Subject: Robot vacuum and mop with a self-emptying dock

Hello,

We sell floor-care appliances under our own brand and have them made under contract. Customers like robots but dislike the daily bin and the smelly mop. We want a robot that vacuums and mops, and a dock that charges it, empties its dust, washes its mops with warm water and dries them. We plan 100,000 sets a year.

The robot must pass under furniture 110 mm off the floor, and its hard body between chair legs 360 mm apart. It should cross 10 mm door strips and keep wet mops clear of an 8 mm rug. We want at least 8 kPa of suction, 2.9 hours on a charge in the quiet, vacuum-only setting, and a full recharge overnight, within 8 hours.

With the robot parked and everything shut, the dock may take 360 mm of width, 500 mm of depth without its mains lead, and 480 mm of height. Please give it 4 litres of clean and 4 litres of dirty water, carried to the sink by hand. Count on 30 ml of dust a day; nobody should touch dust for a month. Emptying needs at least 16 kPa.

It runs on 220 V and may draw 1,150 W at most. It must meet IEC 60335-1 and its parts for vacuum cleaners. It lives in kitchens and halls, with hair, grit, detergent and damp. The empty set should weigh under 10.5 kg, so that one person can carry it home.

Shops will sell it for about 600 US dollars, so the factory cost has to stay under 200. How you get there, and with whom, is up to you.

Kind regards,
Product management, floor care

**Design reasoning**

**What the floor and the dock ask for**

I budget 3.2 kg for the robot and 6 kg for the empty dock. With 0.2 kg of dust and water the robot weighs 3.4 kg. On the lip of its own ramp, at 13 degrees, it needs 3.4 × 9.81 × sin 13° = 7.5 N, or 0.13 N m at each 68 mm wheel. A square 10 mm door strip asks more for a moment: 16.7 × 0.034 × sin 45° = 0.40 N m. Two full tanks put 106 N on the dock.

Quiet running sets the battery. A pack of 14.4 V and 5.2 Ah holds 75 Wh, which over 2.9 hours allows 26 W.

**Backing in, so that the wet end is under a roof**

The robot is round, 320 mm across and 96 mm high. The mops sit at its rear, where they wipe last, with centres 88 mm behind the middle. It therefore backs into the dock: mops, charging contacts and refill hole come under the roof, and the nose stays outside.

Driving in nose first would need a bay for the whole robot. That is 320 mm plus the 92 mm of pumps and electrics behind it, so a tower of about 410 mm. It could fit the 500 mm, but the tower's plan grows to 1.7 times its size, and its mouldings with it. The cost aim decides for a 238 mm tower.

**Dust goes down, then up**

Dust leaves through a flap in the bin's floor. The robot's own fan sucks the flap shut; the dock's suction pulls it open. A duct under the basin and a 36 mm tube lead to a 1.2 litre bag. A month at 30 ml a day is 0.9 litres.

At 20 kPa the bag chamber's cover is pressed inward by 0.020 × 218 × 107 = 467 N. The vacuum itself closes the seal, so four pairs of small magnets replace latches. Seven ribs inside the cover bear the load.

**Dirty water without a pump in its way**

A pump in the drain would swallow hair and grit. I evacuate the dirty tank instead, and the water rises into it. The lift from the drain to the standpipe's mouth is 408 mm, or 4.0 kPa; the air pump is limited to 12 kPa. Strainers guard the drain and the clean tank's outlet.

A powered scrubber in the tray would add a motor, gears and a wet seal. The robot already turns its mops, so the tray has only fixed ribs, twelve in all. A 300 W flow heater warms 300 / (4.19 × 40) = 1.8 ml/s by 40 K.

**Mops that turn, press and lift**

Each mop is a 124 mm pad under a spring that presses with 3.4 N. At a friction of 0.8 and a mean radius of 43 mm it needs 0.12 N m, and a little more for its own weight. A worm on a 40-tooth wheel gives 0.007 × 40 × 0.5 = 0.14 N m at half efficiency, and over three times that at its peak. This leaves no sure margin, so the motor's heat must be measured and the spring softened if need be. Two spur stages of 3.83 would ask about 10 mN m of a motor rated at 7, and three would add gears on both sides; the worm needs two pieces.

A hexagonal spindle slides through the wheel, so the pad lifts 10 mm while the gears stay in mesh. An M4 screw of 0.7 mm pitch at 500 rpm does that in 1.7 s, and holds without a brake.

**One gear stage for wheels and side brush**

Both wheels and the side brush use three stages of 12 to 46 teeth, 56:1 in all. Six identical cluster gears and four identical pinions come from two moulds, which serves the cost aim, as do brushed motors. A wheel gives 0.2 N m at 85 rpm: 1.8 W from a 4 W motor, and 0.30 m/s. Its peak is 0.5 N m.

Each wheel hangs on an arm that can drop 25.6 mm. The robot's weight rests on the arm's upper stop; the spring only pushes the wheel down, with about 5 N, or 3 N at full drop.

The roller turns at 1,200 rpm through 8.6:1. It needs 0.06 N m, or 7.5 W, from a 12 W motor. Its deck floats on trunnions, so the mouth follows the floor.

**Plastics and how they are made**

At 100,000 sets injection moulding suits nearly everything:

- ABS for tanks, lids and the robot's deck; flame-retardant ABS for the tower's shells and the walls that carry mains parts.
- PC-ABS for chassis, bottom cover and bumper, which take the knocks.
- Glass-filled nylon for wheel arms, mop cases and roller deck, and a flame-retardant grade for the heater duct.
- Acetal for gears.

Shell walls are 2.5 mm in the dock and 2 to 3 mm in the robot. Walls lean 0.6 degrees, and 3.5 degrees where mould halves shut on each other. Slides form the windows and hinge holes. Flat foam and felt are die-cut, and the dust riser is sawn from PVC tube, so neither needs an injection mould.

**Mains stays in the dock**

Fan, suction motor, laser scanner, pumps, heaters, battery and supply are bought. A fused inlet feeds an earthed 24 V supply and three relays, for the suction motor and the two heaters. The dock's board carries no more than 24 V.

The pack charges at 1.26 A: 5.2 / 1.26 = 4.1 hours, plus about an hour for the robot's own draw and the falling current at the end.

In the robot, leads run along both sides to the rear. Neighbouring sockets differ in their number of ways, so the plugs of neighbours cannot be swapped. In the dock, most hoses and cables run behind the bulkhead.

**Order of assembly, and what the owner reaches**

Wheel, mop, roller and brush drives are built as modules and fitted to the chassis. Fan, water tank, board, bumper and upper frame follow from above; battery and bottom cover from below. In the dock, the liner and the loaded bulkhead go onto the base, then the tank deck, shell and rear panel.

The owner lifts out bin, bag, tanks and tray without tools. The roller comes out after its clipped guard; the mops hold by magnets. The battery needs seven screws, one of them the side brush's.

**Check against the brief**

- Robot size: met as drawn, 96 mm high against 110 and 320 mm across against 360; what the door strips cost in height must stay within the 14 mm left. The flexible side brush sweeps 32 mm further.
- Dock size: met as drawn, 320 mm wide, about 445 mm deep and 450 mm high with the robot parked, against 360, 500 and 480. Whether the tanks' handles and a higher bay fit into the 30 mm left must still be checked. The lids need free space above and behind to open fully.
- Mass: not shown yet; 9.2 kg is a budget against 10.5, and the parts must be summed, handles included.
- Water: met by volume. Each tank holds 4.0 litres below the hand recess and 4.8 to the rim. Tanks 20 mm lower would hold only 3.3 below the recess, since 20 mm over 3.3 dm² is 0.66 litres.
- Dust: met by volume, 1.2 litres against 0.9. Whether the bin still empties into a bag that full is to be tested.
- Washing and drying of the mops: to be tested, with the 300 W water heater and the 50 W air heater.
- Suction: the bought units are rated at 10 and 20 kPa; at the mouth and port, to be tested.
- Running time: to be tested. Wheels, roller, brush, scanner and front sensor are rated at 25 of the 26 W, so the quiet draw must be worked out, and the pack enlarged if it is too high. At full suction with mopping, the motors' ratings of about 85 W leave under an hour.
- Recharge: about 5 hours by calculation, to be tested.
- Rug: the lift is 10 mm against 8; to be tested, since wheels sink into pile.
- Door strips: missed where a 10 mm edge is square, since the caster's wheel has a radius of only 10 mm, and the roller's guard hangs 3 mm off the floor and can rise by under 2 mm at its front edge. Bevelled strips are to be tested. If the belly rides on the strip, the tyres press with at most 5 N each. The caster needs a larger wheel, for which the battery or the front sensor must give way; belly and dust port must clear a 10 mm edge, and guard and side brush hub must clear it or ride up it. The sizes have to be worked out, and may cost height in robot and bay and a higher mop lift, since the lifted mops must still pass over the dock's dust port.
- Power: met. Everything at once would be 800 + 300 + 50 + 50 = 1,200 W, so the controller never runs the suction motor with the water heater; the peak is then 800 + 50 + 50 = 900 W against 1,150.
- IEC 60335-1 and its parts for vacuum cleaners: to be tested, with hair, grit, detergent and damp. The mains supply stands just below the clean tank's ports and needs a drip shield.
- Cost: not costed; it must be, against 200 dollars. Shared gears, brushed motors, the short tower and the motorless tray serve it.

Other weak spots remain. The 24 V supply is loaded to about 49 of its 50 W when charging and washing coincide, so charging must pause meanwhile or the supply must grow. The dirty tank's long walls, drawn without ribs, would bow by millimetres at 12 kPa; they need ribs and must then be proven. Its two standpipes open 26 mm apart, so splashes may reach the air pump; a baffle must part them. The hand recess has no undercut: a full tank of 53 N is pinched between recess and flank, so carrying by hand is missed. Each tank needs a folding handle, fixed to the tank itself, that a hand can close round. Its pivots have to be placed clear of the lid, the lid's hinge and the other tank; it must be proven with the tank full to the rim, and may cost some height.

The model that follows has neither the handles nor the changes for door strips yet, and no drip shield, tank ribs or baffle. All hold up its release: the handles because a dropped tank can hurt, the drip shield because water could reach mains parts, the ribs and baffle because the dirty water is drawn up by vacuum, and the changes for door strips because the brief asks for them.

design.py (build123d, millimetres) builds the pieces and their assembly, and ends with product, the parts list, where each made piece names the folder of its shop programs. Its other words: bodies: what moves as one, the first standing still; joins: how the copies of a body hold; joints: a tree, each at 0 in the pose drawn; stops: copies that meet at the end of a range; couples: gears, screws, belts and cables; followers: pushed along until they touch; springs: their two ends; cables: drawn only; order: each copy with the way it comes from, and how far; show: about six seconds of the product at work; bends: pressed aside as the other moves; carries: the load of its use; yearly: how many are made in a year; spec: the ratings, loads, sizes and flows of such a product; drives: what moves each axis; tools: tool points with their payload. Part 1 of 5:

FILE: design.py
"""Vacuuming and mopping robot in its wash and emptying dock.

The dock is drawn in the product's frame, its front face at y = 0. The robot is drawn on a level
floor about its own centre, nose toward -y and its left toward +x, and is then set on the ramp.
"""

import math
from functools import cache

from build123d import *


ADD, CUT, KEEP = Mode.ADD, Mode.SUBTRACT, Mode.INTERSECT
SIDES = {"left": 1, "right": -1}

# Mouldings and their screws
DRAFT = 0.6
SLOPE = math.tan(math.radians(DRAFT))
SHUT_OFF = 3.5  # degrees, where the halves of a mould shut on each other
LEAN = math.tan(math.radians(SHUT_OFF))
WALL, DOCK_WALL = 2.2, 2.5
DOCK_COVE, CASE_COVE, ROOT_COVE = DOCK_WALL / 2, 1, 0.6  # inside radii: in the dock, in the robot's cases, and at the roots of ribs
SCREW_D, SCREW_L, SCREW_HEAD = 2.9, 9.5, 5.5
PILOT, PILOT_DEPTH, SCREW_HOLE, BOSS_D = 2.35, 8.6, 3.2, 6.4
DEEP_PILOT = 10.4  # where the head sits on the boss itself
MOTOR_SCREW_L, TAPPED_DEPTH = 5, 3.6
SMALL_PILOT, SMALL_HOLE, SMALL_BOSS = 1.75, 2.5, 4.8
PILLAR_D, PILLAR_CORE = 9, 5
MAGNET_D, MAGNET_H, MAGNET_SEAT = 6, 2, 6.1
SWITCH_HOLES, SWITCH_PEG, SWITCH_PILOT, SWITCH_BOSS = 6.5, 1.9, 1.6, 4.4
CLIP_W, CLIP_T, CLIP_BARB = 8, 1.3, 0.6
SCAR_D, SCAR_DEEP = 7, 0.7  # of a dimple that clears the scar of a gate
OUT = 60  # side openings are cut from this far outside

# The robot on the ramp
ROBOT_Y, ROBOT_Z, TILT, TRAVEL = -28, 17, 3.5, 150
ROBOT = Location((0, ROBOT_Y, ROBOT_Z), (TILT, 0, 0))

# Robot shell
BODY_R, HEIGHT = 160, 96
BELLY_Z, BELLY_T, BELLY_R, BELLY_END = 10, 3, 138, 52
PLATE_Z, PLATE_TOP, PLATE_FRONT_R, PLATE_REAR_R = 20, 22.2, 152.4, 156.3
DECK_Z, DECK_TOP, LID_TOP, RIM_TOP, SKIRT_Z = 71.8, 74, 76, 76.5, 19
LID_R, RIM_R, SKIRT_CONE_R = 146, 150.3, 156.9
SEAM_Y, SEAM_KINK, SEAM_END_Y, SEAM_GAP = -28, 90, -3, 0.5
BUMPER_END, REAR_WALL_START, BUMPER_TRAVEL = 4, 11, 4
LEDGE_Z, LEDGE_TOP = 69.3, 71.5
WINDOWS = {"front": (0, 50, 29, 46), "side": (81, 39, 23, 44)}  # bearing from the nose, width, height, level
TURRET_Y, TURRET_D, TURRET_RING_D, TURRET_POST = -35, 67, 80, 20.5
TURRET_POSTS = [(sx * TURRET_POST, TURRET_Y + sy * TURRET_POST) for sx in (1, -1) for sy in (1, -1)]
BUTTON_Y, BUTTON_X, PANEL_L, PANEL_W, BUTTON_BOARD_Z = -108, 13, 51, 19, 64.4
BUTTONS = [(BUTTON_X, BUTTON_Y), (-BUTTON_X, BUTTON_Y)]
BUTTON_SCREWS = [(23.5, BUTTON_Y), (-23.5, BUTTON_Y)]
GUIDE_PILLARS = [(36, -124), (-36, -124)]
FRAME_PILLARS = [(139, 40), (-139, 40), (88, 48), (-88, 48), (-82, 119)]
BELLY_SCREWS = [(s * x, y) for s in (1, -1) for x, y in ((25, -109), (114, -61), (94, 24))]
LID_CLIPS, LID_CATCH = [(s * x, y) for s in (1, -1) for x, y in ((52, -120), (100, -86), (138, -17))], 67.3
FRONT_WALL_R, FRONT_WALL_T, FRONT_WALL_SPAN = 151, 3.6, {1: (33, 58), -1: (41, 58)}
LID_MAGNETS = [(90, 32), (-90, 32)]

# Gears: module, pinion and wheel of the common stage
MODULE, PINION_Z, WHEEL_Z, SHIFT, BACKLASH = 0.6, 12, 46, 0.35, 0.1
STAGE = MODULE * (PINION_Z + WHEEL_Z) / 2
STAGE_RATIO = WHEEL_Z / PINION_Z
FACE, PINION_FACE, PINION_W, OUTPUT_W, GEAR_BORE = 3.5, 4.5, 4, 3.9, 2.2
GEAR_GATE = 7  # from the axis of a cluster gear
CAN_D, CAN_L, MOTOR_BOSS, MOTOR_HOLES = 24.4, 31, 6.4, 8.5  # 370 motor

# Wheel modules
TRACK, TYRE_D, TYRE_W, RIM_D, TREADS = 220, 68, 16, 60, 20
ARM_L, ARM_X, ARM_DEEP, ARM_RISE = 3 * STAGE, 118.6, 14.8, 8.5
ARM_TILT = math.degrees(math.asin(ARM_RISE / ARM_L))
PIVOT_Y, PIVOT_Z = -math.sqrt(ARM_L**2 - ARM_RISE**2), TYRE_D / 2 + ARM_RISE
ARM_SCREWS = [(-10.4, 0), (1.5 * STAGE, 16), (1.5 * STAGE, -16)]
HORN, ARM_DROP, ARM_PIN_Z = (-5.5, 23), 31.4, (0.8, 4)
HOOD_X0, HOOD_X1, HOOD_X2, HOOD_FRONT, HOOD_LOW, HOOD_HIGH, HOOD_Y = 98.8, 121.2, 138.2, -69, 59.8, 71, 38.5
HOOD_SCREWS = [(112, -71.6), (128, 24.2), (96.1, 33)]
SPRING_X, SPRING_POST_Y, ARM_SPRING_D = 129, 14, 5.6
DROP_SWITCH = (110, -60.95, 62.3)

# Caster
CASTER_Y, CASTER_TRAIL, CASTER_D, CASTER_W, CASTER_TOP = -123, 5, 20, 14, 36

# Roller and its deck
ROLLER_Y, ROLLER_Z, ROLLER_L, ROLLER_R, ROLLER_BLADES = -12, 19, 166, 19.4, 4
DECK_PIVOT_Y, DECK_PIVOT_Z, DECK_ARM_X, DECK_FLOAT = -55, 17, 30, (-2.7, 5.3)
MOUTH_X0, MOUTH_X1, MOUTH_HALF, MOUTH_Z = -97, 85.5, 22.5, 5
ROLLER_TEETH = (58, 18, 32)  # first wheel, second pinion, output wheel
ROLLER_MID = MODULE * (ROLLER_TEETH[1] + ROLLER_TEETH[2]) / 2
ROLLER_MOTOR = ROLLER_MID + MODULE * (PINION_Z + ROLLER_TEETH[0]) / 2
ROLLER_LEAN, ROLLER_CASE_DEEP = 15, 10
ROLLER_CASE_SCREWS = [(ROLLER_MOTOR + 10.2, 0), (-2, 14.5), (-2, -14.5)]
ROLLER_EARS = [ROLLER_Y - 26, ROLLER_Y + 26]
THROAT_Y, THROAT_Z, THROAT_TOP, THROAT_T = 15, 22.4, 43.4, 8.7
GUARD_CLIP_X, IDLE_CAP, BLADE_L, BLADE_TWIST = 52, 21.6, 160, 25

# Side brush
BRUSH_AT, BRUSH_BEARING, BRUSH_REACH, BRUSH_TOP, BRUSH_ARMS = (-90, -88), -53, 66, 37.8, (12, -12)
BRUSH_GEAR_TOP, GEAR_PIN_SEAT, UPPER_PIN_Z, LOWER_PIN_Z, BRUSH_BUSH_Z = 26.8, 2.04, 25.6, 18.8, 16.2
BRUSH_SCREWS = [(-8, -16.4), (STAGE + 4, -17.5), (0, 18)]

# Mop pads
PAD_X, PAD_Y, PAD_D, PAD_LIFT, PAD_SINK, MOP_TURN = 63, 88, 124, 10, 1, -35
WORM_D, WORM_TEETH, WORM_Z = 8, 40, 37
WORM_OFFSET = (WORM_D + MODULE * WORM_TEETH) / 2
MOP_MOTOR_X, MOP_TOP, LIFT_X, GUIDE_X, LIFT_PITCH = 16, 49.2, -23, -33.5, 0.7
MOP_SCREWS, MOP_GATE = [(25, -1.3), (25, 33.3), (-10, -14.5)], (6, 11)
FORK_Z, FORK_TOP, NUT_H, PAD_SPRING_Z, PAD_SPRING_L = 52.5, 55.5, 3.2, 17, 20
DRIPS = [(36, 122), (-36, 122)]

# Bin, fan and water
BIN_X, BIN_Y0, BIN_Y1, BIN_Z, BIN_TOP, BIN_WALL = 78.3, 21, 68.2, 22.4, 71.5, 1.6
FILTER_Z, FILTER_H = BIN_Z + 1.5 * BIN_WALL, 34
BIN_CLIPS, BIN_CATCH = [(s * 76.5, (BIN_Y0 + BIN_Y1) / 2) for s in (1, -1)], 61.5
PORT_X, PORT_Y0, PORT_Y1, FLAP_PEGS = 15, 27.6, 42.6, [(9, 47.6), (-9, 47.6)]
FLAP_T, FLAP_END, FLAP_RIM, FLAP_WELL_Z, COLLAR_Z = 1.5, 51.2, 3.4, 18, 7.5
FAN_Y, FAN_Z, FAN_EAR_Z, NOZZLE_X, DUCT_MOUTH = 112, 35, 42, -20, BIN_Y1 + 2.6
FAN_SCREWS = [(31.5, 88), (-31.5, 88), (10, 146)]
TANK_TOP, TANK_STEP, TANK_WALL, TANK_SCREWS, REFILL = 69.5, 54.2, 1.5, [(52, 126), (72, 124)], (60, 62)
TANK_OUTLET, PUMP_AT, PUMP_SCREW, PUMP_EAR_Z = (139, 28), (-56, 130), (-42, 136), 32

# Electrics of the robot
BATTERY_X, BATTERY_Y, BATTERY = 9.5, -81, (135, 38, 38)
BOARD_Z, BOARD_T = 56, 1.6
BOARD_SCREWS = [(44, -108), (-44, -108), (62, -52), (-62, -52)]
BOARD_EDGE = [(70, -116), (96, -96), (96, -70), (78, -70), (78, -42), (30, -42), (30, -71), (28, -73)]
MAIN_SOCKETS = {  # ways, place on the board's edge, the way its mouth faces; no plug fits a neighbour's socket
    "battery": (7, 58.75, -116, -90), "side motor": (2, -59, -116, -90), "front sensor": (4, -17, -116, -90),
    "buttons": (5, 0, -116, -90), "sound": (6, 17, -116, -90), "scanner": (4, 0, -73, 90),
    "left wheel": (6, 96, -80, 0), "right wheel": (6, -96, -80, 180),
    "left sensors": (10, 83, -106, -52.4), "right sensors": (10, -83, -106, -127.6),
    "left rear": (12, 78, -56, 0), "right rear": (12, -78, -56, 180)}
SOCKET_PIECES = {2: "Two-way socket", 4: "Four-way socket", 5: "Five-way socket", 6: "Socket", 10: "Ten-way socket", 12: "Wide socket"}
CLIFFS = [(55, -128, 23), (-55, -128, -23), (145, 3, 90), (-145, 3, 90)]  # x, y, turn
WALL_SENSORS = [(143, -25, 90), (-143, -25, -90)]
CARPET_AT, SPEAKER_AT, FRONT_SENSOR_SCREWS = (76, -113), (98, -89), [(24, -126), (-24, -126)]
BUMP_SWITCH = (21, -144.3, 25.2)
LEAF_ROOT, LEAF_TURN, LEAF_Z, LEAF_W, LEAF_NOTCH = (33, -143), 25, 30, 8, (5, 2.2, 1.5)
CONTACT_BEARING, CONTACT_R, CONTACT_Z, CONTACT_W, RECEIVER_Z = 10.5, 158.4, 67, 16, 62

# Bent strips: thickness, legs, bends
STRIP_R, STRIP_K, CONTACT_HOLE = 1.3, 0.5, 4
LEAF_PRELOAD, CONTACT_PRELOAD = 8, 6  # degrees
LEAF, LEAF_TIP = (0.3, [13, 34.9, 4], [19, -38]), (47.1, 11.8)
ROBOT_CONTACT = (0.4, [16, 8.5], [-90])
DOCK_CONTACT = (0.3, [15, 36.5, 6], [-98, 45])

# Dock tower
HALF, DEPTH, CORNER, DOCK_H = 150, 238, 40, 450
TANK_RIM, SHOULDER, BAND_TOP, BAY_TOP, SUMP_Z = 431, 308, 142, 124, 276
LID_RIM = TANK_RIM + 1.2
REAR_SEAM, COVER_SIDE, BAY_SIDE, RAMP_SEAM, TOE_Z = 174, 72, 79, 66, 33
RIBS, RIB_PITCH, RIB_END = 40, 5.4, 176
LIGHT_Z, LIGHT_W = 134, 18
CAP_AT, CAP_D, DISH_X, SCOOP_X, SCOOP_Y0, SCOOP_Y1, SCOOP_DEEP = (121, 44), 35, 107, 58, 58, 171, 37
HINGE_Y, HINGE_Z, HINGE_X, LID_OPEN = 243.8, 431.6, (25, 92), 110.5
TANK_PIN_HOLE, LID_PIN_HOLE = 2.92, 3.2
PIPE_Y, PIPE_X, PIPE_TOP, STRAINER_AT, TANK_GATE = 212, (24, 50), 416, (34, 150), (75, 120)
CAP_Z, CAP_SEAL_Z, LATCH_Z, LATCH_T, LATCH_REACH, LATCH_SQUARE = DOCK_H - 2.4, DOCK_H - 6.6, 436, 2.5, 9.5, 5.4
SEAL_BORE, LEAD_IN, LEAD_IN_ANGLE = 31.2, 1.7, 18  # for an O-ring 28 x 2, to ISO 3601-2
PROBE_AT, GASKET_T, GASKET_SQUEEZE = (CAP_AT[0] - 13, CAP_AT[1]), 3, 0.8
GASKET_TOP = TANK_RIM + GASKET_T - GASKET_SQUEEZE

# Ramp
RAMP_FRONT, RAMP_HALF, RAMP_KNEE, RAMP_T, LANE_X, LANE_PITCH, LANE_STEPS = -182, 157, -150, 2.8, 86, 10.5, 12
RAMP_PEGS = [(60, -26), (-60, -26)]

# Inside the dock
BASE_Z, BASE_TOP, BASE_FRONT, BASIN_Z, DRAIN_Z = 1, 17.5, -14, 12.2, 8
BASIN_Y, BAY_Y, BAY_R, ROOF_TOP = ROBOT_Y + PAD_Y, -31, 174, BAY_TOP + DOCK_WALL
FEET = [(s * x, y) for s in (1, -1) for x, y in ((132, 0), (118, 216))]
LINER_FRONT = BAY_SIDE + DOCK_WALL + 0.4
LINER_SCREWS = [(s * x, y) for s in (1, -1) for x, y in ((103, 115), (50, 141))]
DOCK_PORT_Y, RISER_AT, SUMP_AT, WASH_Z, NOZZLE_L = 6.6, (-75, 205), (-83, 146), 22, 25
FRAME_Y, CHAMBER_Z0, CHAMBER_Z1, CHAMBER_BACK, SHALLOW_Y = 22, 149, 256, 160, 46
CHAMBER_X, POCKET_X, BAG_PORT = (-128, -22, 90), (98, 128), (RISER_AT[0], 218)
SUCTION_AT, SUCTION_EAR = (38, 202.5), 41
SUCTION_SCREWS = [(SUCTION_AT[0] + a * SUCTION_EAR, SUCTION_AT[1] + b * SUCTION_EAR) for a in (1, -1) for b in (1, -1)]
FRAME_SCREWS = [(-116, 162), (-34, 162), (-116, 244), (113, 163), (113, 228)]
TOP_MAGNETS, LOW_MAGNETS = [(90, 267.5), (-90, 267.5)], [(84, 172), (-12, 157)]
COVER_MAGNETS = TOP_MAGNETS + LOW_MAGNETS
BULKHEAD_Y, BULKHEAD_BACK, BULKHEAD_TOP = 172, 172 + DOCK_WALL, SUMP_Z - DOCK_WALL
BULKHEAD_MID = BULKHEAD_Y - 0.8
BULKHEAD_FEET, BULKHEAD_HEADS = (-125, 40, 125), (-125, -55, 125)
SHELL_SCREWS = [(s * 140, z, y) for s in (1, -1) for z, y in ((62, BAY_SIDE), (225, COVER_SIDE))]
PANEL_SCREWS = [(104, 264), (-104, 264), (-106, 40), (43, 70)]
SUPPLY_AT, PUMP_XS, PUMP_Z, BLOWER_AT, INLET_AT = (84, 213), (-22, 14), 150, (94, 62), (-30, 84)
SUPPLY_SCREWS = [(SUPPLY_AT[0] + a * 37, SUPPLY_AT[1] + b * 31) for a in (1, -1) for b in (1, -1)]
BRACKET_SCREWS = [(-42, 161), (34, 161)]
DUCT_SCREWS, AIR_HEATER_AT = [(-29.5, 30), (18, 60.5)], (36, 37.25)
UNITS = {  # place of each bought unit on the bulkhead, and its ears from there
    "Valve": ((-33, 122), [(0, 17), (0, -17)]), "Water heater": ((14, 104), [(0, 32), (0, -32)]),
    "Relay module": ((-118, 200), [(0, 32), (0, -32)]), "Dosing pump": ((-118, 84), [(0, 19), (0, -19)]),
    "Blower": (BLOWER_AT, [(-29, 29), (29, -29)])}
UNIT_Y = BULKHEAD_BACK + 8
DOCK_BOARD_AT, DOCK_BOARD = (89, 136), (84, 60)
DOCK_BOARD_SCREWS = [(a * 37, b * 25) for a in (1, -1) for b in (1, -1)]
DOCK_SOCKETS = {  # piece, ways and place; each plug fits one socket only
    "loads": ("Load socket", 10, (14, -25)), "power": ("Upright socket", 12, (-16, -25)),
    "sensors": ("Probe socket", 11, (15, 25)), "relays": ("Relay socket", 8, (-20, 25))}
BAG_SWITCH, GROMMET_AT, PORT_SEAL_T, PORT_SEAL_Z = (-48, 243), (-32, 245), 4, COLLAR_Z - 2.8


# ---------------------------------------------------------------- outlines and drafted features

PLANES = {"z": Plane.XY, "x": Plane.YZ, "y": Plane.XZ}


def polar(radius, degrees, about=(0, 0)):
    return about[0] + radius * math.cos(math.radians(degrees)), about[1] + radius * math.sin(math.radians(degrees))


def outline(*corners):
    """A face through corners (u, v) or (u, v, radius)."""
    points, arcs = [Vector(c[0], c[1]) for c in corners], []
    for k, (here, corner) in enumerate(zip(points, corners)):
        radius = corner[2] if len(corner) > 2 else 0
        back, on = (points[k - 1] - here).normalized(), (points[(k + 1) % len(points)] - here).normalized()
        half = math.radians(back.get_angle(on)) / 2
        reach, bulge = radius / math.tan(half), radius / math.sin(half) - radius
        arcs.append((here + back * reach, here + (back + on).normalized() * bulge, here + on * reach) if radius else (here,))
    edges = []
    for arc, following in zip(arcs, arcs[1:] + arcs[:1]):
        if len(arc) == 3:
            edges.append(Edge.make_three_point_arc(*arc))
        if (following[0] - arc[-1]).length > 1e-6:
            edges.append(Edge.make_line(arc[-1], following[0]))
    return Face(Wire(edges))


def rect(u0, u1, v0, v1, radius=0):
    (u0, u1), (v0, v1) = sorted((u0, u1)), sorted((v0, v1))
    return outline((u0, v0, radius), (u1, v0, radius), (u1, v1, radius), (u0, v1, radius))


def centred(at, width, height, radius=0, turn=0):
    return Location((at[0], at[1], 0), (0, 0, turn)) * rect(-width / 2, width / 2, -height / 2, height / 2, radius)


def disc(at, diameter):
    return Pos(at[0], at[1]) * Face(Wire.make_circle(diameter / 2))


def hexagon(across_flats):
    return outline(*(polar(across_flats / math.sqrt(3), 60 * k) for k in range(6)))


def hull(*circles):
    """The belt line round circles (u, v, radius), given anticlockwise."""
    ways = [math.degrees(math.atan2(b[1] - a[1], b[0] - a[0]) - math.acos((a[2] - b[2]) / math.dist(a[:2], b[:2])))
            for a, b in zip(circles, circles[1:] + circles[:1])]
    edges = []
    for k, (a, b) in enumerate(zip(circles, circles[1:] + circles[:1])):
        wrap = (ways[k] - ways[k - 1]) % 360
        edges.append(Edge.make_three_point_arc(*(polar(a[2], ways[k - 1] + wrap * f, a) for f in (0, 0.5, 1))))
        edges.append(Edge.make_line(polar(a[2], ways[k], a), polar(b[2], ways[k], b)))
    return Face(Wire(edges))


def blended(faces, radius):
    """Overlapping faces as one, with its inside corners rounded."""
    return Face((faces[0] + faces[1:]).face().outer_wire().offset_2d(radius).offset_2d(-radius))


def tapered(face, start, end, axis="z", draft=DRAFT):
    """The face drawn from start to end along an axis, narrowing by the draft; walls up to 3 high stay straight."""
    if axis == "y":
        start, end = -start, -end
    length, backward = abs(end - start), end < start
    face = face.mirror(Plane.XZ) if backward else face
    face = face if face.normal_at().Z > 0 else -face
    solid = Solid.extrude_taper(face, (0, 0, length), draft) if draft and length > 3.01 else Solid.extrude(face, (0, 0, length))
    return PLANES[axis].location * Pos(0, 0, start) * Rot(180 * backward, 0, 0) * solid


def cone(at, d0, d1, start, end, axis="z"):
    plane, way = PLANES[axis], -1 if axis == "y" else 1
    base = Plane(plane.from_local_coords((at[0], at[1], way * start)), z_dir=plane.z_dir * math.copysign(1, way * (end - start)))
    return Solid.make_cylinder(d0 / 2, abs(end - start), base) if d0 == d1 else Solid.make_cone(d0 / 2, d1 / 2, abs(end - start), base)


def prism(faces, start, end, mode=ADD, axis="z", draft=DRAFT):
    """Feature: pads or pockets, full size at start."""
    add([tapered(face, start, end, axis, draft) for face in (faces if isinstance(faces, list) else [faces])], mode=mode)


def domed(face, start, end, radius, axis="z"):
    """A tapered solid whose far edges are rounded."""
    solid, toward = tapered(face, start, end, axis), Axis((0, 0, 0), [math.copysign(name == axis, end - start) for name in "xyz"])
    return solid.fillet(radius, solid.faces().sort_by(toward)[-1].edges())


def inside_corners(part, level=None, axis="z"):
    """The sharp inside edges of a piece, or those of them that lie at one level."""
    between, corners = {}, []
    for face in part.faces():
        for edge in face.edges():
            between.setdefault(edge, []).append(face)
    for edge, faces in between.items():
        middle = edge.position_at(0.5)
        if level is None or all(abs(getattr(at, axis.upper()) - level) < 0.01 for at in (edge.position_at(0), middle)):
            first, second = faces[0].normal_at(middle), faces[-1].normal_at(middle)
            if first.get_angle(second) > 30 and part.is_inside(middle + (first - second) * 0.05):
                corners.append(edge)
    return corners


def flared(solid, level, radius):
    """A pad that hangs from a ceiling at that level, with its root rounded."""
    ceiling = Solid.make_box(1000, 1000, 1, Plane((-500, -500, level)))
    joined = ceiling + solid
    return joined.fillet(radius, inside_corners(joined, level)) - ceiling


def rooted(solid, level, radius):
    """The same for a pad that stands on a floor."""
    return flared(solid.mirror(Plane.XY), -level, radius).mirror(Plane.XY)


def rounds(points, diameter, start, end, mode=ADD, axis="z", draft=DRAFT):
    """Feature: round pads or pockets, full size at start."""
    length = abs(end - start)
    tip = diameter - 2 * length * math.tan(math.radians(draft)) * (length > 3.01)
    add([cone(at, diameter, tip, start, end, axis) for at in points], mode=mode)


def holes(points, diameter, start, end, axis="z"):
    """Feature: straight holes, formed by pins."""
    rounds(points, diameter, start, end, CUT, axis, 0)


def pilots(points, mouth, toward, axis="z", depth=PILOT_DEPTH):
    """Feature: pilot holes for thread-forming screws."""
    rounds(points, PILOT, mouth, mouth + math.copysign(depth, toward - mouth), CUT, axis)


def bosses(points, start, end, axis="z", depth=PILOT_DEPTH):
    """Feature: screw bosses that open at their tip."""
    rounds(points, BOSS_D, start, end, axis=axis)
    pilots(points, end, start, axis, depth)


def clips(points, root, catch):
    """Feature: snap tabs that hang from a lid, with their barbs turned away from its middle."""
    section = [(-CLIP_T, root), (0, root), (-0.1, catch), (CLIP_BARB, catch), (CLIP_BARB, catch - 0.5), (-0.2, catch - 2.2), (0.15 - CLIP_T, catch - 2.2)]
    for x, y in points:
        tab = tapered(outline(*((x + math.copysign(1, x) * d, z) for d, z in section)), y - CLIP_W, y + CLIP_W, "y", 0)
        add(tab & tapered(centred((x, y), 10, CLIP_W), root, catch - 3))


def clip_reliefs(points, root, catch):
    """The room between each barb and its lid, which is cored from the side."""
    return [tapered(rect(x - math.copysign(0.15, x), x + math.copysign(3 * OUT, x), y - CLIP_W / 2 - 0.3, y + CLIP_W / 2 + 0.3), root, catch, draft=0) for x, y in points]


def countersinks(points, face, far):
    """Feature: seats for flat heads."""
    holes(points, SCREW_HOLE, face, far)
    add([cone(at, SCREW_HEAD, SCREW_HOLE, face, face + math.copysign((SCREW_HEAD - SCREW_HOLE) / 2, far - face)) for at in points], mode=CUT)


def dimples(points, face):
    """Feature: room for the gate's scar on a piece that lies on this face."""
    add([cone(at, SCAR_D + 2 * SCAR_DEEP, SCAR_D, face, face - SCAR_DEEP) for at in points], mode=CUT)


def spun(*corners):
    """The solid of a profile (radius, z) turned about z."""
    return Solid.revolve(Plane.XZ.location * outline(*corners), 360, Axis.Z)


def gear_outline(teeth, shift=0.0, backlash=BACKLASH):
    """Involute spur teeth, 20 degrees, with a tooth on +x."""
    pitch, pressure = MODULE * teeth / 2, math.radians(20)
    base, tip, root = pitch * math.cos(pressure), pitch + MODULE * (1 + min(shift, 0.25)), pitch - MODULE * (1.25 - shift)
    involute = lambda r: math.tan(math.acos(base / r)) - math.acos(base / r)
    width = MODULE * (math.pi / 2 + 2 * shift * math.tan(pressure)) - backlash / 2
    half = lambda r: math.degrees(width / 2 / pitch + involute(pitch) - involute(max(r, base)))
    radii, edges = (root, (root + tip) / 2, tip), []
    for k in range(teeth):
        middle = 360 * k / teeth
        rising, falling = ([polar(r, middle + way * half(r)) for r in radii] for way in (-1, 1))
        edges += [Edge.make_three_point_arc(*rising), Edge.make_line(rising[-1], falling[-1]), Edge.make_three_point_arc(*falling[::-1]),
                  Edge.make_line(falling[0], polar(root, middle + 360 / teeth - half(root)))]
    return Face(Wire(edges))


def meshing(phase, driver, follower, bearing):
    """How far a gear is turned to mesh with one that is turned by phase and sees it at that bearing."""
    return bearing + 180 + 180 / follower + (bearing - phase) * driver / follower


def strip_section(thickness, legs, bends):
    """A bent strip seen from its edge: the first leg runs along +u, and a positive bend folds up."""
    at, heading, faces = (0, thickness / 2), 0, ([], [])
    beside = lambda point, way, side: polar(side * thickness / 2, way + 90, point)
    first = at
    for leg, bend in zip(legs, [*bends, 0]):
        end = polar(leg, heading, at)
        for edges, side in zip(faces, (1, -1)):
            edges.append(Edge.make_line(beside(at, heading, side), beside(end, heading, side)))
        at = end
        if bend:
            hand = math.copysign(90, bend)
            centre = polar(STRIP_R + thickness / 2, heading + hand, at)
            on_arc = lambda f: polar(STRIP_R + thickness / 2, heading + bend * f - hand, centre)
            for edges, side in zip(faces, (1, -1)):
                edges.append(Edge.make_three_point_arc(*(beside(on_arc(f), heading + bend * f, side) for f in (0, 0.5, 1))))
            at, heading = on_arc(1), heading + bend
    ends = [Edge.make_line(beside(p, way, 1), beside(p, way, -1)) for p, way in ((first, 0), (at, heading))]
    return Face(Wire(faces[0] + faces[1] + ends))


def mirrored(part, plane):
    with BuildPart() as twin:
        add(part)
        mirror(about=plane, mode=Mode.REPLACE)
    return twin.part


def flat(place, point):
    """Where a point of a level sub-assembly lies in plan."""
    at = (place * Pos(point[0], point[1])).position
    return at.X, at.Y


def handed(points, side):
    """Points of a left module, in the frame of the module on that side."""
    return [(u, side * v) for u, v in points]


# ---------------------------------------------------------------- frames of the robot's modules

ARM = {side: Plane((side * ARM_X, PIVOT_Y, PIVOT_Z), x_dir=(0, -PIVOT_Y, -ARM_RISE), z_dir=(side, 0, 0)).location for side in (1, -1)}
MOP = {side: Location((side * PAD_X, PAD_Y, 0), (0, 0, MOP_TURN if side > 0 else 180 - MOP_TURN)) for side in (1, -1)}
LEAVES = {side: Plane((side * LEAF_ROOT[0], LEAF_ROOT[1], LEAF_Z + LEAF_W / 2), x_dir=(side * polar(1, LEAF_TURN)[0], polar(1, LEAF_TURN)[1], 0),
                      z_dir=(side * polar(1, LEAF_TURN)[1], -polar(1, LEAF_TURN)[0], 0)).location for side in (1, -1)}
BRUSH = Location((*BRUSH_AT, 0), (0, 0, BRUSH_BEARING))
ROLLER_CASE = Plane((MOUTH_X1, ROLLER_Y, ROLLER_Z), x_dir=(0, *polar(1, 90 + ROLLER_LEAN)), z_dir=(1, 0, 0)).location
ROLLER_CASE_EARS = [flat(ROLLER_CASE.inverse() * Pos(MOUTH_X1, y, DECK_PIVOT_Z), (0, 0)) for y in ROLLER_EARS]
HORN_AT = (ARM[1] * Pos(*HORN)).position
CONTACT_SCREWS = [polar(CONTACT_R - 13.7, 90 - side * CONTACT_BEARING) for side in (1, -1)]


def by_leaf(along, outward):
    """A point beside each bumper spring's root."""
    places = [(LEAVES[side] * Pos(along, 0, outward)).position for side in (1, -1)]
    return [(p.X, p.Y) for p in places]


LEAF_SCREWS = by_leaf(9, -3.15)
UNDERSIDE_SCREWS = {  # the modules that are screwed to the chassis from below
    "wheel housings": [(side * x, y) for side in (1, -1) for x, y in HOOD_SCREWS],
    "side gears": [flat(BRUSH, p) for p in BRUSH_SCREWS],
    "mop drives": [flat(MOP[side], p) for side in (1, -1) for p in handed(MOP_SCREWS, side)],
    "fan duct": FAN_SCREWS, "water tank": TANK_SCREWS}


# ---------------------------------------------------------------- robot: chassis and skin

def switch_holes(at):
    """A microswitch sits on a peg in the first and is screwed through the second."""
    return [(at[0] + way * SWITCH_HOLES / 2, at[1]) for way in (1, -1)]


def switch_seat(at, foot):
    """Feature: a pad under a microswitch, with its peg and the boss of its screw."""
    peg, boss = switch_holes(at)
    prism(hull((*peg, SWITCH_BOSS / 2), (*boss, SWITCH_BOSS / 2)), foot, at[2])
    rounds([peg], SWITCH_PEG, at[2], at[2] + 3)
    holes([boss], SWITCH_PILOT, at[2], foot - WALL)


def front_wall(side):
    """Stands behind each cheek of the bumper."""
    start, end = (side * bearing - 90 for bearing in FRONT_WALL_SPAN[side])
    inner = FRONT_WALL_R - FRONT_WALL_T
    return ((disc((0, 0), 2 * FRONT_WALL_R) - disc((0, 0), 2 * inner)) & outline((0, 0), polar(200, start), polar(200, end))).face()


def battery_notch():
    return tapered(centred((BATTERY_X + BATTERY[0] / 2 + 2.5, BATTERY_Y + 6), 10, 12), PLATE_Z, 42, draft=SHUT_OFF)


def pillar_web(x, y):
    """Blends a pillar of the main board into the battery well behind it."""
    wall = BATTERY_Y - BATTERY[1] / 2 - 3.5
    flank = [(3.5, y), (3.5, wall, CASE_COVE), (5, wall), (5, wall + 2)]
    return outline(*((x + side * d, *rest) for side in (1, -1) for d, *rest in flank[::side]))


def make_chassis():
    """The plate that carries every module"""
    length, width, _ = BATTERY
    with BuildPart() as chassis:
        # plate, with a low rim at the nose and round the rear
        rounds([(0, 0)], 2 * PLATE_REAR_R, PLATE_Z, PLATE_TOP + 3)
        rounds([(0, 0)], 2 * PLATE_REAR_R - 4, PLATE_TOP, PLATE_TOP + 3, CUT)
        prism(rect(-170, 170, -170, REAR_WALL_START), PLATE_Z, PLATE_TOP + 3, CUT, draft=0)
        prism((disc((0, 0), 2 * PLATE_FRONT_R) & rect(-170, 170, -170, REAR_WALL_START)).face(), PLATE_Z, PLATE_TOP)
        prism(((disc((0, 0), 2 * PLATE_FRONT_R - 0.6) - disc((0, 0), 2 * PLATE_FRONT_R - 4)) & rect(-170, 170, -170, -76)).face(), PLATE_TOP, PLATE_TOP + 3)
        add([rooted(tapered(front_wall(side), PLATE_TOP, BOARD_Z), PLATE_TOP, CASE_COVE) for side in (1, -1)])
        # battery well, open below, with a way out for the lead
        add(rooted(domed(centred((BATTERY_X, BATTERY_Y), length + 7.4, width + 7.2, 4.6), PLATE_TOP, 54.2, 4), PLATE_TOP, CASE_COVE))
        add(domed(centred((BATTERY_X, BATTERY_Y), length + 1.4, width + 1.2, 1.4), PLATE_Z, 51.5, CASE_COVE), mode=CUT)
        add(battery_notch(), mode=CUT)
        prism([pillar_web(*at) for at in BOARD_SCREWS[:2]], PLATE_TOP, 50)
        # caster well and swivel bore
        add(rooted(domed(disc((0, CASTER_Y), 39), PLATE_TOP, 26, 2), PLATE_TOP, CASE_COVE))
        add(rooted(tapered(disc((0, CASTER_Y), 13), 26, CASTER_TOP), 26, CASE_COVE))
        add(domed(disc((0, CASTER_Y), 35), PLATE_Z, 24, CASE_COVE), mode=CUT)
        rounds([(0, CASTER_Y)], 8.5, 24, CASTER_TOP, CUT)
        # sunk seat of the emptying flap's gasket, with the port in its floor
        prism(rect(-24.2, 24.2, PORT_Y0 - FLAP_RIM, FLAP_END + FLAP_RIM + 2.4, 3), PLATE_Z, FLAP_WELL_Z)
        prism(rect(-22.2, 22.2, 17, FLAP_END + FLAP_RIM + 0.4, 3), PLATE_TOP, PLATE_Z, CUT)
        prism(emptying_port(), PLATE_Z, FLAP_WELL_Z, CUT)
        # saddles of the wheel arms
        for side in (1, -1):
            add(rooted(tapered(rect(side * HOOD_X0, side * (HOOD_X0 + 2.1), PIVOT_Y - 13.4, PIVOT_Y + 13.4), PLATE_TOP, 35), PLATE_TOP, ROOT_COVE))
            prism(rect(side * (HOOD_X2 - 2.1), side * (HOOD_X2 + 0.3), PIVOT_Y - 4, PIVOT_Y + 4), PLATE_TOP, 40)
            holes([(PIVOT_Y, PIVOT_Z)], 28, side * (HOOD_X0 - 1), side * (HOOD_X0 + 3), "x")
            holes([(PIVOT_Y, PIVOT_Z)], 8.35, side * (HOOD_X2 - 3), side * (HOOD_X2 + 1), "x")
        # openings for the roller deck, the wheels and the spindles
        prism([rect(MOUTH_X0 - 1, 98.2, -42.5, 18.5, 2), rect(-27, 27, 16, PORT_Y0 - FLAP_RIM)], PLATE_Z, PLATE_TOP, CUT)
        prism([outline(*((side * x, y) for x, y in ((101, -45.5), (117.8, -45.5), (117.8, -54), (136, -54), (136, 19), (119, 19), (119, 35.5), (101, 35.5))))
               for side in (1, -1)], PLATE_Z, PLATE_TOP + ROOT_COVE, CUT)
        holes([(PAD_X, PAD_Y), (-PAD_X, PAD_Y)], 15, PLATE_Z, PLATE_TOP)
        dimples([flat(MOP[side], *handed([MOP_GATE], side)) for side in (1, -1)], PLATE_TOP)
        # cradles of the roller deck
        prism([centred((side * (DECK_ARM_X + 7), DECK_PIVOT_Y + way * 3.4), 9.4, 2) for side in (1, -1) for way in (1, -1)], PLATE_Z, 13.5)
        prism([centred((side * (DECK_ARM_X + 7), DECK_PIVOT_Y), 8, 6) for side in (1, -1)], PLATE_Z, DECK_PIVOT_Z + 2.4)
        # side brush: seat of its bush, and the post of its lower gear
        rounds([BRUSH_AT], 14.4, PLATE_Z, BRUSH_BUSH_Z - 1.2)
        holes([BRUSH_AT], 9.92, BRUSH_BUSH_Z, PLATE_TOP)
        holes([BRUSH_AT], 7, BRUSH_BUSH_Z - 1.2, BRUSH_BUSH_Z)
        rounds([flat(BRUSH, (STAGE, 0))], 5, PLATE_TOP, 22.8)
        rounds([flat(BRUSH, (STAGE, 0))], 5, PLATE_Z, LOWER_PIN_Z - 1.2)
        holes([flat(BRUSH, (STAGE, 0))], 2.1, LOWER_PIN_Z, 22.8)
        # pockets of the sensors, the speaker and the pump
        prism([centred(at, 21.6, 11.6, 1.5, at[2]) for at in CLIFFS], PLATE_TOP, PLATE_TOP + 3)
        prism([centred(at, 18.25, 8.25, 0, at[2]) for at in CLIFFS], PLATE_TOP + 3, PLATE_Z + 1, CUT)
        prism([centred(at, 16, 6, 1, at[2]) for at in CLIFFS], PLATE_Z, PLATE_Z + 1, CUT)
        prism([centred(at, 17.6, 9, 1.5, at[2]) for at in WALL_SENSORS], PLATE_TOP, PLATE_TOP + 3)
        prism([centred(at, 14.15, 5.65, 0, at[2]) for at in WALL_SENSORS], PLATE_TOP, PLATE_TOP + 3, CUT)
        add([rooted(tapered(disc(at, 20), PLATE_TOP, PLATE_TOP + 6), PLATE_TOP, CASE_COVE) for at in (CARPET_AT, PUMP_AT)])
        rounds([CARPET_AT, PUMP_AT], 16.25, PLATE_TOP + 6, PLATE_TOP, CUT)
        bosses([PUMP_SCREW], PLATE_TOP, PUMP_EAR_Z)
        holes([CARPET_AT], 14, PLATE_Z, PLATE_TOP)
        rounds([SPEAKER_AT], 31.6, PLATE_TOP, PLATE_TOP + 3)
        holes([SPEAKER_AT], 28.1, PLATE_TOP, PLATE_TOP + 3)
        holes([SPEAKER_AT, *(polar(7.5, 60 * k, SPEAKER_AT) for k in range(6))], 4.5, PLATE_Z, PLATE_TOP)
        holes(DRIPS, 4.1, PLATE_Z, PLATE_TOP)
        # bumper switches and springs
        for side in (1, -1):
            switch_seat((side * BUMP_SWITCH[0], *BUMP_SWITCH[1:]), PLATE_TOP)
        prism([centred(at, 11, 2, 0, turn) for at, turn in zip(by_leaf(6.5, 0.15), (LEAF_TURN, -LEAF_TURN))], PLATE_TOP, LEAF_Z)
        prism([centred(at, 2, 1.6, 0, turn) for at, turn in zip(by_leaf(LEAF_NOTCH[0], 0.15), (LEAF_TURN, -LEAF_TURN))], LEAF_Z, LEAF_Z + 1.3)
        rounds(by_leaf(2, 1.75) + by_leaf(11, 1.75), 3, PLATE_TOP, LEAF_Z + LEAF_W - 1)
        bosses(LEAF_SCREWS, PLATE_TOP, LEAF_Z + LEAF_W - 0.1, depth=DEEP_PILOT)
        bosses(FRONT_SENSOR_SCREWS, PLATE_TOP, 34)
        bosses(BELLY_SCREWS, PLATE_Z, BELLY_Z + BELLY_T, depth=7.4)
        # pillars, cored from below, for the main board and the upper frame; two of them guide the bumper
        for points, top in ((BOARD_SCREWS, BOARD_Z), (FRAME_PILLARS, DECK_Z), (GUIDE_PILLARS, LEDGE_Z - 0.15)):
            add([rooted(tapered(disc(at, PILLAR_D - 1.6 * (top == BOARD_Z)), PLATE_TOP, top), PLATE_TOP, ROOT_COVE) for at in points])
            rounds(points, PILLAR_CORE - 1.4 * (top == BOARD_Z), PLATE_Z, top - 10.5, CUT)
        rounds(GUIDE_PILLARS, 5.8, LEDGE_Z - 0.15, DECK_Z)
        pilots(BOARD_SCREWS, BOARD_Z, 0)
        pilots(FRAME_PILLARS + GUIDE_PILLARS, DECK_Z, 0)
        countersinks([p for points in UNDERSIDE_SCREWS.values() for p in points], PLATE_Z, PLATE_TOP)
    return chassis.part


def pad_rooms(inset=0):
    return [cone((side * PAD_X, PAD_Y), PAD_D + 5.4 + 2 * inset, PAD_D + 5 + 2 * inset, 0, PLATE_Z) for side in (1, -1)]


def belly(inset=0):
    """The dished underside, ahead of the pads."""
    floor, run = BELLY_Z + inset, PLATE_FRONT_R - BELLY_R
    dish = spun((0, floor), (BELLY_R - 0.3 * inset, floor), (BELLY_R + run - 1.5 * inset, PLATE_Z - 1.5 + 0.3 * inset), (BELLY_R + run - 1.5 * inset, PLATE_Z), (0, PLATE_Z))
    dish &= tapered(rect(-170, 170, -170, BELLY_END - inset), PLATE_Z, 0)
    return dish - pad_rooms(inset)


def belly_ribs():
    """Fore-and-aft ribs under the nose, broken wherever something hangs from the chassis."""
    taken = [centred((BATTERY_X, BATTERY_Y), BATTERY[0] + 4, BATTERY[1] + 4), rect(-46, 46, -65, 0), disc((0, CASTER_Y), 39), disc(BRUSH_AT, 29), disc(CARPET_AT, 20),
             disc(SPEAKER_AT, 19), disc(flat(BRUSH, (STAGE, 0)), 9), *(centred(at, 20, 10, 0, at[2]) for at in CLIFFS), *(disc(at, 11) for at in BELLY_SCREWS),
             *(rect(side * 99, side * 170, -57, 0) for side in (1, -1))]
    free = (disc((0, 0), 2 * BELLY_R - 4) & rect(-170, 170, -170, -46)) - taken
    runs = [run for k in range(-15, 15) for run in (Line((8 * k + 4, -170), (8 * k + 4, 0), mode=Mode.PRIVATE) & free or Compound()).edges() if run.length > 7]
    return [centred(tuple(run.center()), 1.8, run.length) for run in runs]


def emptying_port(grow=0):
    return rect(-PORT_X - grow, PORT_X + grow, PORT_Y0 - grow, PORT_Y1 + grow, 2 + grow)


def make_bottom_cover():
    """Closes the battery well and the deck's pivots, and takes the knocks of sills."""
    floor, ribs = BELLY_Z + BELLY_T, belly_ribs()
    with BuildPart() as cover:
        add(belly())
        add(belly(BELLY_T), mode=CUT)
        prism(ribs, floor, PLATE_Z - 0.2)
        prism(centred((BATTERY_X, BATTERY_Y), BATTERY[0] + 1, BATTERY[1] - 8, 2), floor, BELLY_Z + 2, CUT)
        # the emptying port: a sleeve up to the chassis, and a flared collar that rides onto the dock's seal
        prism(rect(-24.6, 24.6, BIN_Y0, BELLY_END + 4), PLATE_Z, FLAP_WELL_Z, CUT)
        prism(emptying_port(2), floor, FLAP_WELL_Z)
        add(tapered(emptying_port(4.7), BELLY_Z + 1, COLLAR_Z, draft=35) - pad_rooms())
        prism(emptying_port(), FLAP_WELL_Z, COLLAR_Z, CUT)
        # ribs under the deck's trunnions and arms
        prism([centred((side * (DECK_ARM_X + 7), DECK_PIVOT_Y), 8, 2) for side in (1, -1)], floor, DECK_PIVOT_Z - 2.4)
        prism([centred((side * DECK_ARM_X, DECK_PIVOT_Y + 10.2), 8, 1.6) for side in (1, -1)], floor, 13.9)
        openings = [rect(MOUTH_X0 - 1.2, 98.4, -42.5, 19.5, 2), disc((0, CASTER_Y), 35), disc(BRUSH_AT, 25), disc(CARPET_AT, 16)]
        openings += [centred(at, 16, 6, 1, at[2]) for at in CLIFFS]
        openings += [outline(*((side * x, y) for x, y in ((101, -47), (117.8, -47), (117.8, -51), (136, -51), (136, 15), (119, 15), (119, 29), (101, 29)))) for side in (1, -1)]
        prism(openings, BELLY_Z, PLATE_Z - 0.5, CUT, draft=0)
        holes([polar(5.4, 60 * k, SPEAKER_AT) for k in range(6)], 3, BELLY_Z, floor + 2)
        countersinks(BELLY_SCREWS, BELLY_Z, floor)
    return cover.part


def rim_profile(foot):
    """The side wall and raised rim that the bumper and the rear wall share; foot: its outer corners at the bottom."""
    return [*foot, (157.6, 69), (156.2, RIM_TOP, 1.2), (RIM_R, RIM_TOP, 0.6)], [(RIM_R + 2, DECK_TOP + 0.3, ROOT_COVE), (154.4, DECK_TOP + 0.3, ROOT_COVE), (155.4, 69), (156.8, SKIRT_Z)]


def skirt_cone(top):
    """Inside the side wall's foot, and leaning inward from there."""
    return cone((0, 0), 2 * SKIRT_CONE_R, 2 * (SKIRT_CONE_R - (top - SKIRT_Z) * LEAN), SKIRT_Z, top)


def wall_room(y, way):
    """All that the side wall encloses, from its wedges on."""
    top, start = DECK_TOP + 0.4, y + way * 0.15
    side = outline((start, SKIRT_Z), (start, LEDGE_Z), (start + way * (top - LEDGE_Z) * LEAN, top), (way * 170, top), (way * 170, SKIRT_Z))
    return spun((RIM_R + 1, DECK_Z), (RIM_R + 1, top), (155, top), (156, 69), (SKIRT_CONE_R + 0.5, SKIRT_Z), (RIM_R, SKIRT_Z)) & tapered(side, -170, 170, "x", 0)


def end_wedges(y, way):
    """Feature: a wedge inside each end of the side wall, which lies toward way from y"""
    top = DECK_TOP + 0.5
    ring = spun((SKIRT_CONE_R, SKIRT_Z), (SKIRT_CONE_R - 1, top), (SKIRT_CONE_R - (top - SKIRT_Z) * LEAN, top))
    add(ring & tapered(rect(-170, 170, y - way * 3, y + way * 1.4), top, SKIRT_Z))


def well_notches():
    """For the throat seal and the fan's gasket."""
    return [tapered(rect(-28.6, 28.6, 12, 26), BIN_Z, 51.5, draft=SHUT_OFF), tapered(rect(-32.2, 32.2, 63, 77), BIN_Z, 59, draft=SHUT_OFF)]


def bin_outline(grow=0):
    return rect(-BIN_X - grow, BIN_X + grow, BIN_Y0 - grow, BIN_Y1 + grow, 5 + grow)


def bin_gate_room():
    """A shallow step in the mouth of the bin's well, for the gates' scars on the bin and its lid."""
    return tapered(centred((0, BIN_Y1), 16, 2, 0.5), DECK_TOP, BIN_TOP - 4)


def rear_openings():
    """Windows of the charging contacts and the docking receiver, the refill hole and the exhaust slots."""
    contact_x = polar(CONTACT_R, 90 - CONTACT_BEARING)[0]
    faces = [centred((side * contact_x, CONTACT_Z - 5), CONTACT_W + 2.4, 11.6, 1) for side in (1, -1)]
    faces += [centred((0, RECEIVER_Z), 16.15, 8.15)] + [centred((NOZZLE_X + 4.6 * k, 46), 2.6, 15, 1.2) for k in range(-2, 3)]
    return [tapered(face, BODY_R + OUT, 148.5, "y", 0) for face in faces] + [cone(REFILL, 9, 9, BODY_R + OUT, 140.5, "y")]

def make_upper_frame():
    """Deck, rear wall, turret ring and bin well."""
    outer, inner = rim_profile([(159, SKIRT_Z)])
    with BuildPart() as frame:
        add(spun(*outer, (RIM_R, DECK_TOP), (140, DECK_TOP), (140, DECK_Z), (RIM_R + 2, DECK_Z), *inner))
        end_wedges(REAR_WALL_START, 1)
        prism(rect(-170, 170, -170, REAR_WALL_START), RIM_TOP + 1, 0, CUT)
        rounds([(0, 0)], 2 * LID_R, DECK_Z, DECK_TOP)
        # turret ring, and the way up for the scanner's head
        add(Pos(0, TURRET_Y) * spun((TURRET_RING_D / 2, DECK_TOP), (TURRET_RING_D / 2, LID_TOP + 0.3, 0.6), (36, LID_TOP + 0.3, 0.6), (35, DECK_TOP)))
        holes([(0, TURRET_Y)], 50, DECK_Z, DECK_TOP)
        holes(TURRET_POSTS, SCREW_HOLE, DECK_Z, DECK_TOP)
        # bin well, notched for the throat seal and the fan's gasket
        add(flared(tapered(bin_outline(2.35), DECK_Z, BIN_Z), DECK_Z, CASE_COVE))
        prism(bin_outline(0.35), DECK_TOP, BIN_Z, CUT)
        add([*well_notches(), bin_gate_room()], mode=CUT)
        # seats of the lid's magnets
        rounds(LID_MAGNETS, 13.2, DECK_Z, 67.8)
        holes(LID_MAGNETS, 9.5, DECK_TOP, 71.6)
        holes(LID_MAGNETS, MAGNET_SEAT, 71.6, 71.6 - MAGNET_H)
        # bosses of the contacts and the button board, and the roller deck's upper stop
        rounds(CONTACT_SCREWS, SMALL_BOSS, DECK_Z, CONTACT_Z)
        rounds(BUTTON_SCREWS, SMALL_BOSS, DECK_Z, BUTTON_BOARD_Z + BOARD_T)
        holes(CONTACT_SCREWS + BUTTON_SCREWS, SMALL_PILOT, BUTTON_BOARD_Z, DECK_TOP)
        prism(rect(90, 92, -27, -18), DECK_Z, 69.9)
        holes(BUTTONS, 10.6, DECK_Z, DECK_TOP)
        dimples([(0, BUTTON_Y)], DECK_TOP)
        # slots and catches for the front lid's clips
        prism([rect(x + math.copysign(0.1, x), x + math.copysign(1.8, x), y - 5, y + 5) for x, y in LID_CLIPS], DECK_Z, LID_CATCH + 0.1)
        prism([rect(x + math.copysign(0.1, x), x - math.copysign(2.2, x), y - CLIP_W / 2 - 0.2, y + CLIP_W / 2 + 0.2) for x, y in LID_CLIPS], DECK_Z, DECK_TOP, CUT)
        countersinks(FRAME_PILLARS + GUIDE_PILLARS, DECK_TOP, DECK_Z)
        add(rear_openings(), mode=CUT)
    return frame.part


def lid_half(way):
    """All that lies ahead of the lids' seam (-1) or behind it (1)."""
    rise, gap = (SEAM_END_Y - SEAM_Y) / (LID_R - SEAM_KINK), way * SEAM_GAP / 2
    end_y = SEAM_Y + rise * (170 - SEAM_KINK) + gap
    return outline((-170, end_y), (-SEAM_KINK, SEAM_Y + gap), (SEAM_KINK, SEAM_Y + gap), (170, end_y), (170, way * 170), (-170, way * 170))


def lid_disc():
    return spun((0, DECK_TOP), (LID_R, DECK_TOP), (LID_R, LID_TOP, 1.4), (0, LID_TOP))


def make_front_lid():
    with BuildPart() as lid:
        add(lid_disc())
        prism(lid_half(-1), DECK_TOP, LID_TOP, KEEP)
        holes([(0, TURRET_Y)], TURRET_RING_D + 0.6, DECK_TOP, LID_TOP)
        prism(centred((0, BUTTON_Y), PANEL_L + 0.6, PANEL_W + 0.6, PANEL_W / 2 + 0.3), DECK_TOP, LID_TOP, CUT)
        clips(LID_CLIPS, DECK_TOP, LID_CATCH)
    return lid.part


def make_rear_lid():
    with BuildPart() as lid:
        add(lid_disc())
        prism(lid_half(1), DECK_TOP, LID_TOP, KEEP)
        holes([(0, TURRET_Y)], TURRET_RING_D + 0.6, DECK_TOP, LID_TOP)
        holes([(0, LID_R + 6)], 26, DECK_TOP, LID_TOP)  # finger notch
        rounds(LID_MAGNETS, 9, DECK_TOP, 71.7)
        holes(LID_MAGNETS, MAGNET_SEAT, 71.7, 71.7 + MAGNET_H)
    return lid.part


def make_turret_cap():
    radius = TURRET_D / 2
    with BuildPart() as cap:
        add(spun((0, HEIGHT - WALL), (radius - 2, HEIGHT - WALL, CASE_COVE), (radius - 1.9, HEIGHT - 6.5), (radius, HEIGHT - 6.5, 0.6), (radius - 0.1, HEIGHT, 1.4), (0, HEIGHT)))
        add(spun((27.2, HEIGHT), (27.8, HEIGHT - 0.5), (28.4, HEIGHT)), mode=CUT)
        bosses([(x, y - TURRET_Y) for x, y in TURRET_POSTS], HEIGHT - WALL, DECK_TOP, depth=DEEP_PILOT)
    return cap.part


def make_button_panel():
    with BuildPart() as panel:
        with BuildSketch(Plane.XY.offset(DECK_TOP)):
            SlotOverall(PANEL_L, PANEL_W)
        extrude(amount=2.3)
        fillet(panel.edges().group_by(Axis.Z)[-1], 0.7)
        holes([(x, 0) for x, _ in BUTTONS], 10.5, DECK_TOP, DECK_TOP + 2.3)
    return panel.part


def make_button():
    """Rests on its switch; the flange keeps it under the deck."""
    with BuildPart() as button:
        add(spun((0, 7), (3.4, 7), (3.4, 4.6), (6.2, 4.6), (6.2, 5.6), (5.05, 5.6), (5, 10.4, 0.6), (3.1, 10.4), (2.6, 10), (2.1, 10.4), (0, 10.4)))
    return button.part


def window_opening(kind, side=1):
    """The front window is cored along y, the side windows along x."""
    bearing, width, height, level = WINDOWS[kind]
    face = centred((-155.8 * math.cos(math.radians(bearing)) if bearing else 0, level), width + 0.5, height + 0.4, 5.2)
    return tapered(face, side * 184, side * 146, "x") if bearing else tapered(face, -184, -150, "y")


def make_bumper():
    outer, inner = rim_profile([(BODY_R - 0.4, SKIRT_Z), (BODY_R, SKIRT_Z + 0.4), (BODY_R - 0.1, 23, 0.8), (158.8, 23.6)])
    with BuildPart() as bumper:
        add(spun(*outer, (RIM_R - 0.1, LEDGE_TOP), (140, LEDGE_TOP), (140, LEDGE_Z), (RIM_R + 1.9, LEDGE_Z), *inner))
        end_wedges(BUMPER_END, -1)
        prism(rect(-170, 170, BUMPER_END, 170), RIM_TOP + 1, 0, CUT)
        # the ledge that runs under the deck, with two slotted ears
        holes([(0, 6)], 296, LEDGE_Z, LEDGE_TOP)
        prism([rect(x - 6.5, x + 6.5, -141, y + 6.5, 4) for x, y in GUIDE_PILLARS], LEDGE_Z, LEDGE_TOP)
        prism([centred((x, y - BUMPER_TRAVEL / 2), 6.2, 5.9 + BUMPER_TRAVEL, 2.9) for x, y in GUIDE_PILLARS], LEDGE_Z, LEDGE_TOP, CUT)
        add([window_opening("front"), window_opening("side", 1), window_opening("side", -1)], mode=CUT)
    return bumper.part


def window(kind):
    """A sunk pane in a bevelled frame, facing -y."""
    _, width, height, level = WINDOWS[kind]
    with BuildPart() as pane:
        prism(centred((0, level), width - 0.26, height - 0.26, 4.87), -152.6, -165, axis="y")
        add(spun((0, 23.6), (158.4, 23.6), (157.2, 69), (0, 69)), mode=KEEP)
        prism(centred((0, level), width - 2, height - 2, 4.2), -159, -154.4, CUT, "y", 22)
    return pane.part


def make_front_window():
    return window("front")


def make_side_window():
    return window("side")


def make_bumper_spring():
    with BuildPart() as leaf:
        prism(strip_section(*LEAF), -LEAF_W / 2, LEAF_W / 2, axis="y", draft=0)
        prism([centred((LEAF_NOTCH[0], way * LEAF_W / 2), LEAF_NOTCH[1], 2 * LEAF_NOTCH[2]) for way in (1, -1)], 0, LEAF[0], CUT)
    return leaf.part


def contact(strip):
    with BuildPart() as leaf:
        prism(strip_section(*strip), -CONTACT_W / 2, CONTACT_W / 2, axis="y", draft=0)
        holes([(CONTACT_HOLE, 0)], SMALL_HOLE, 0, strip[0])
    return leaf.part


def make_robot_contact():
    return contact(ROBOT_CONTACT)


# ---------------------------------------------------------------- robot: gears and wheel modules

def make_pinion():
    with BuildPart() as pinion:
        prism(gear_outline(PINION_Z, SHIFT), 0, PINION_W, draft=0)
        holes([(0, 0)], 1.91, 0, PINION_W)
    return pinion.part


def make_cluster_gear():
    with BuildPart() as gear:
        prism(gear_outline(WHEEL_Z, -SHIFT), 0, FACE, draft=0)
        prism(gear_outline(PINION_Z, SHIFT), FACE, FACE + PINION_FACE, draft=0)
        holes([(0, 0)], GEAR_BORE, 0, FACE + PINION_FACE)
    return gear.part


def gate_groove(at, face):
    """Feature: a ring groove in the wall over a cluster gear, in which the scar of its gate runs free."""
    add(Pos(*at) * spun((GEAR_GATE - 3, face), (GEAR_GATE + 3, face), (GEAR_GATE + 2, face + 0.5), (GEAR_GATE - 2, face + 0.5)), mode=CUT)


def make_axle_gear():
    with BuildPart() as gear:
        prism(gear_outline(WHEEL_Z, -SHIFT), 0, OUTPUT_W, draft=0)
        holes([(0, 0)], 4.92, 0, OUTPUT_W)
    return gear.part


AXLE_D, AXLE_HEAD, AXLE_HEAD_H, AXLE_L, AXLE_SQUARE, AXLE_SQUARE_L = 4.97, 6.4, 2.4, 24, 3.4, 9.4


def make_axle():
    """Knurled under its head for the gear, and square at its tip for the hub."""
    with BuildPart() as axle:
        add(spun((0, AXLE_HEAD_H), (AXLE_HEAD / 2, AXLE_HEAD_H, 0.4), (AXLE_HEAD / 2, 0), (AXLE_D / 2, 0), (AXLE_D / 2, AXLE_SQUARE_L - AXLE_L), (0, AXLE_SQUARE_L - AXLE_L)))
        prism(centred((0, 0), AXLE_SQUARE, AXLE_SQUARE), AXLE_SQUARE_L - AXLE_L, -AXLE_L, draft=0)
    return axle.part


def arm_outline(inset=0):
    return hull((0, 0, 14.5 - inset), (STAGE, 0, 16.9 - inset), (ARM_L, 0, 16.9 - inset), (STAGE, 0, 16.9 - inset))


@cache
def make_left_wheel_arm():
    """Gear case that swings about its motor; z points outboard."""
    with BuildPart() as arm:
        prism(arm_outline(), 0, ARM_DEEP)
        add(domed(arm_outline(2), ARM_DEEP, 2, CASE_COVE), mode=CUT)
        rounds(ARM_SCREWS[1:], 6, 0, ARM_DEEP)
        rounds(ARM_SCREWS[:1], 6, 2, ARM_DEEP)
        pilots(ARM_SCREWS, ARM_DEEP, 0)
        # sleeve round the motor, which ends in the inner journal
        rounds([(0, 0)], 29, 0, -17.3)
        rounds([(0, 0)], 27.6, -17.3, -20.3)
        add(domed(disc((0, 0), 25.1), -20.3, 0, ROOT_COVE), mode=CUT)
        holes([(0, 0)], MOTOR_BOSS + 0.1, 0, 2)
        holes([(0, MOTOR_HOLES), (0, -MOTOR_HOLES)], SCREW_HOLE, 0, 2)
        # posts of the gear pins, which lie in blind holes at both ends, and the seat of the axle's bush
        rounds([(STAGE, 0)], 5, 2, 2.25)
        rounds([(2 * STAGE, 0)], 5, 2, 6.25)
        for k, foot in enumerate(ARM_PIN_Z, 1):
            holes([(k * STAGE, 0)], GEAR_PIN_SEAT, foot, 7)
        add(rooted(tapered(disc((ARM_L, 0), 13), 2, 6.1), 2, CASE_COVE))
        holes([(ARM_L, 0)], 8.92, 0, 5)
        holes([(ARM_L, 0)], 6.4, 5, 6.1)
        # horn, with pegs for the spring and the drop switch
        prism(hull((-3, 15.8, 3), (*HORN, 2.5)), 0, 3)
        rounds([HORN], 4, 3, SPRING_X - ARM_X + 3)
        rounds([HORN], 4, 0, -8)
    return arm.part
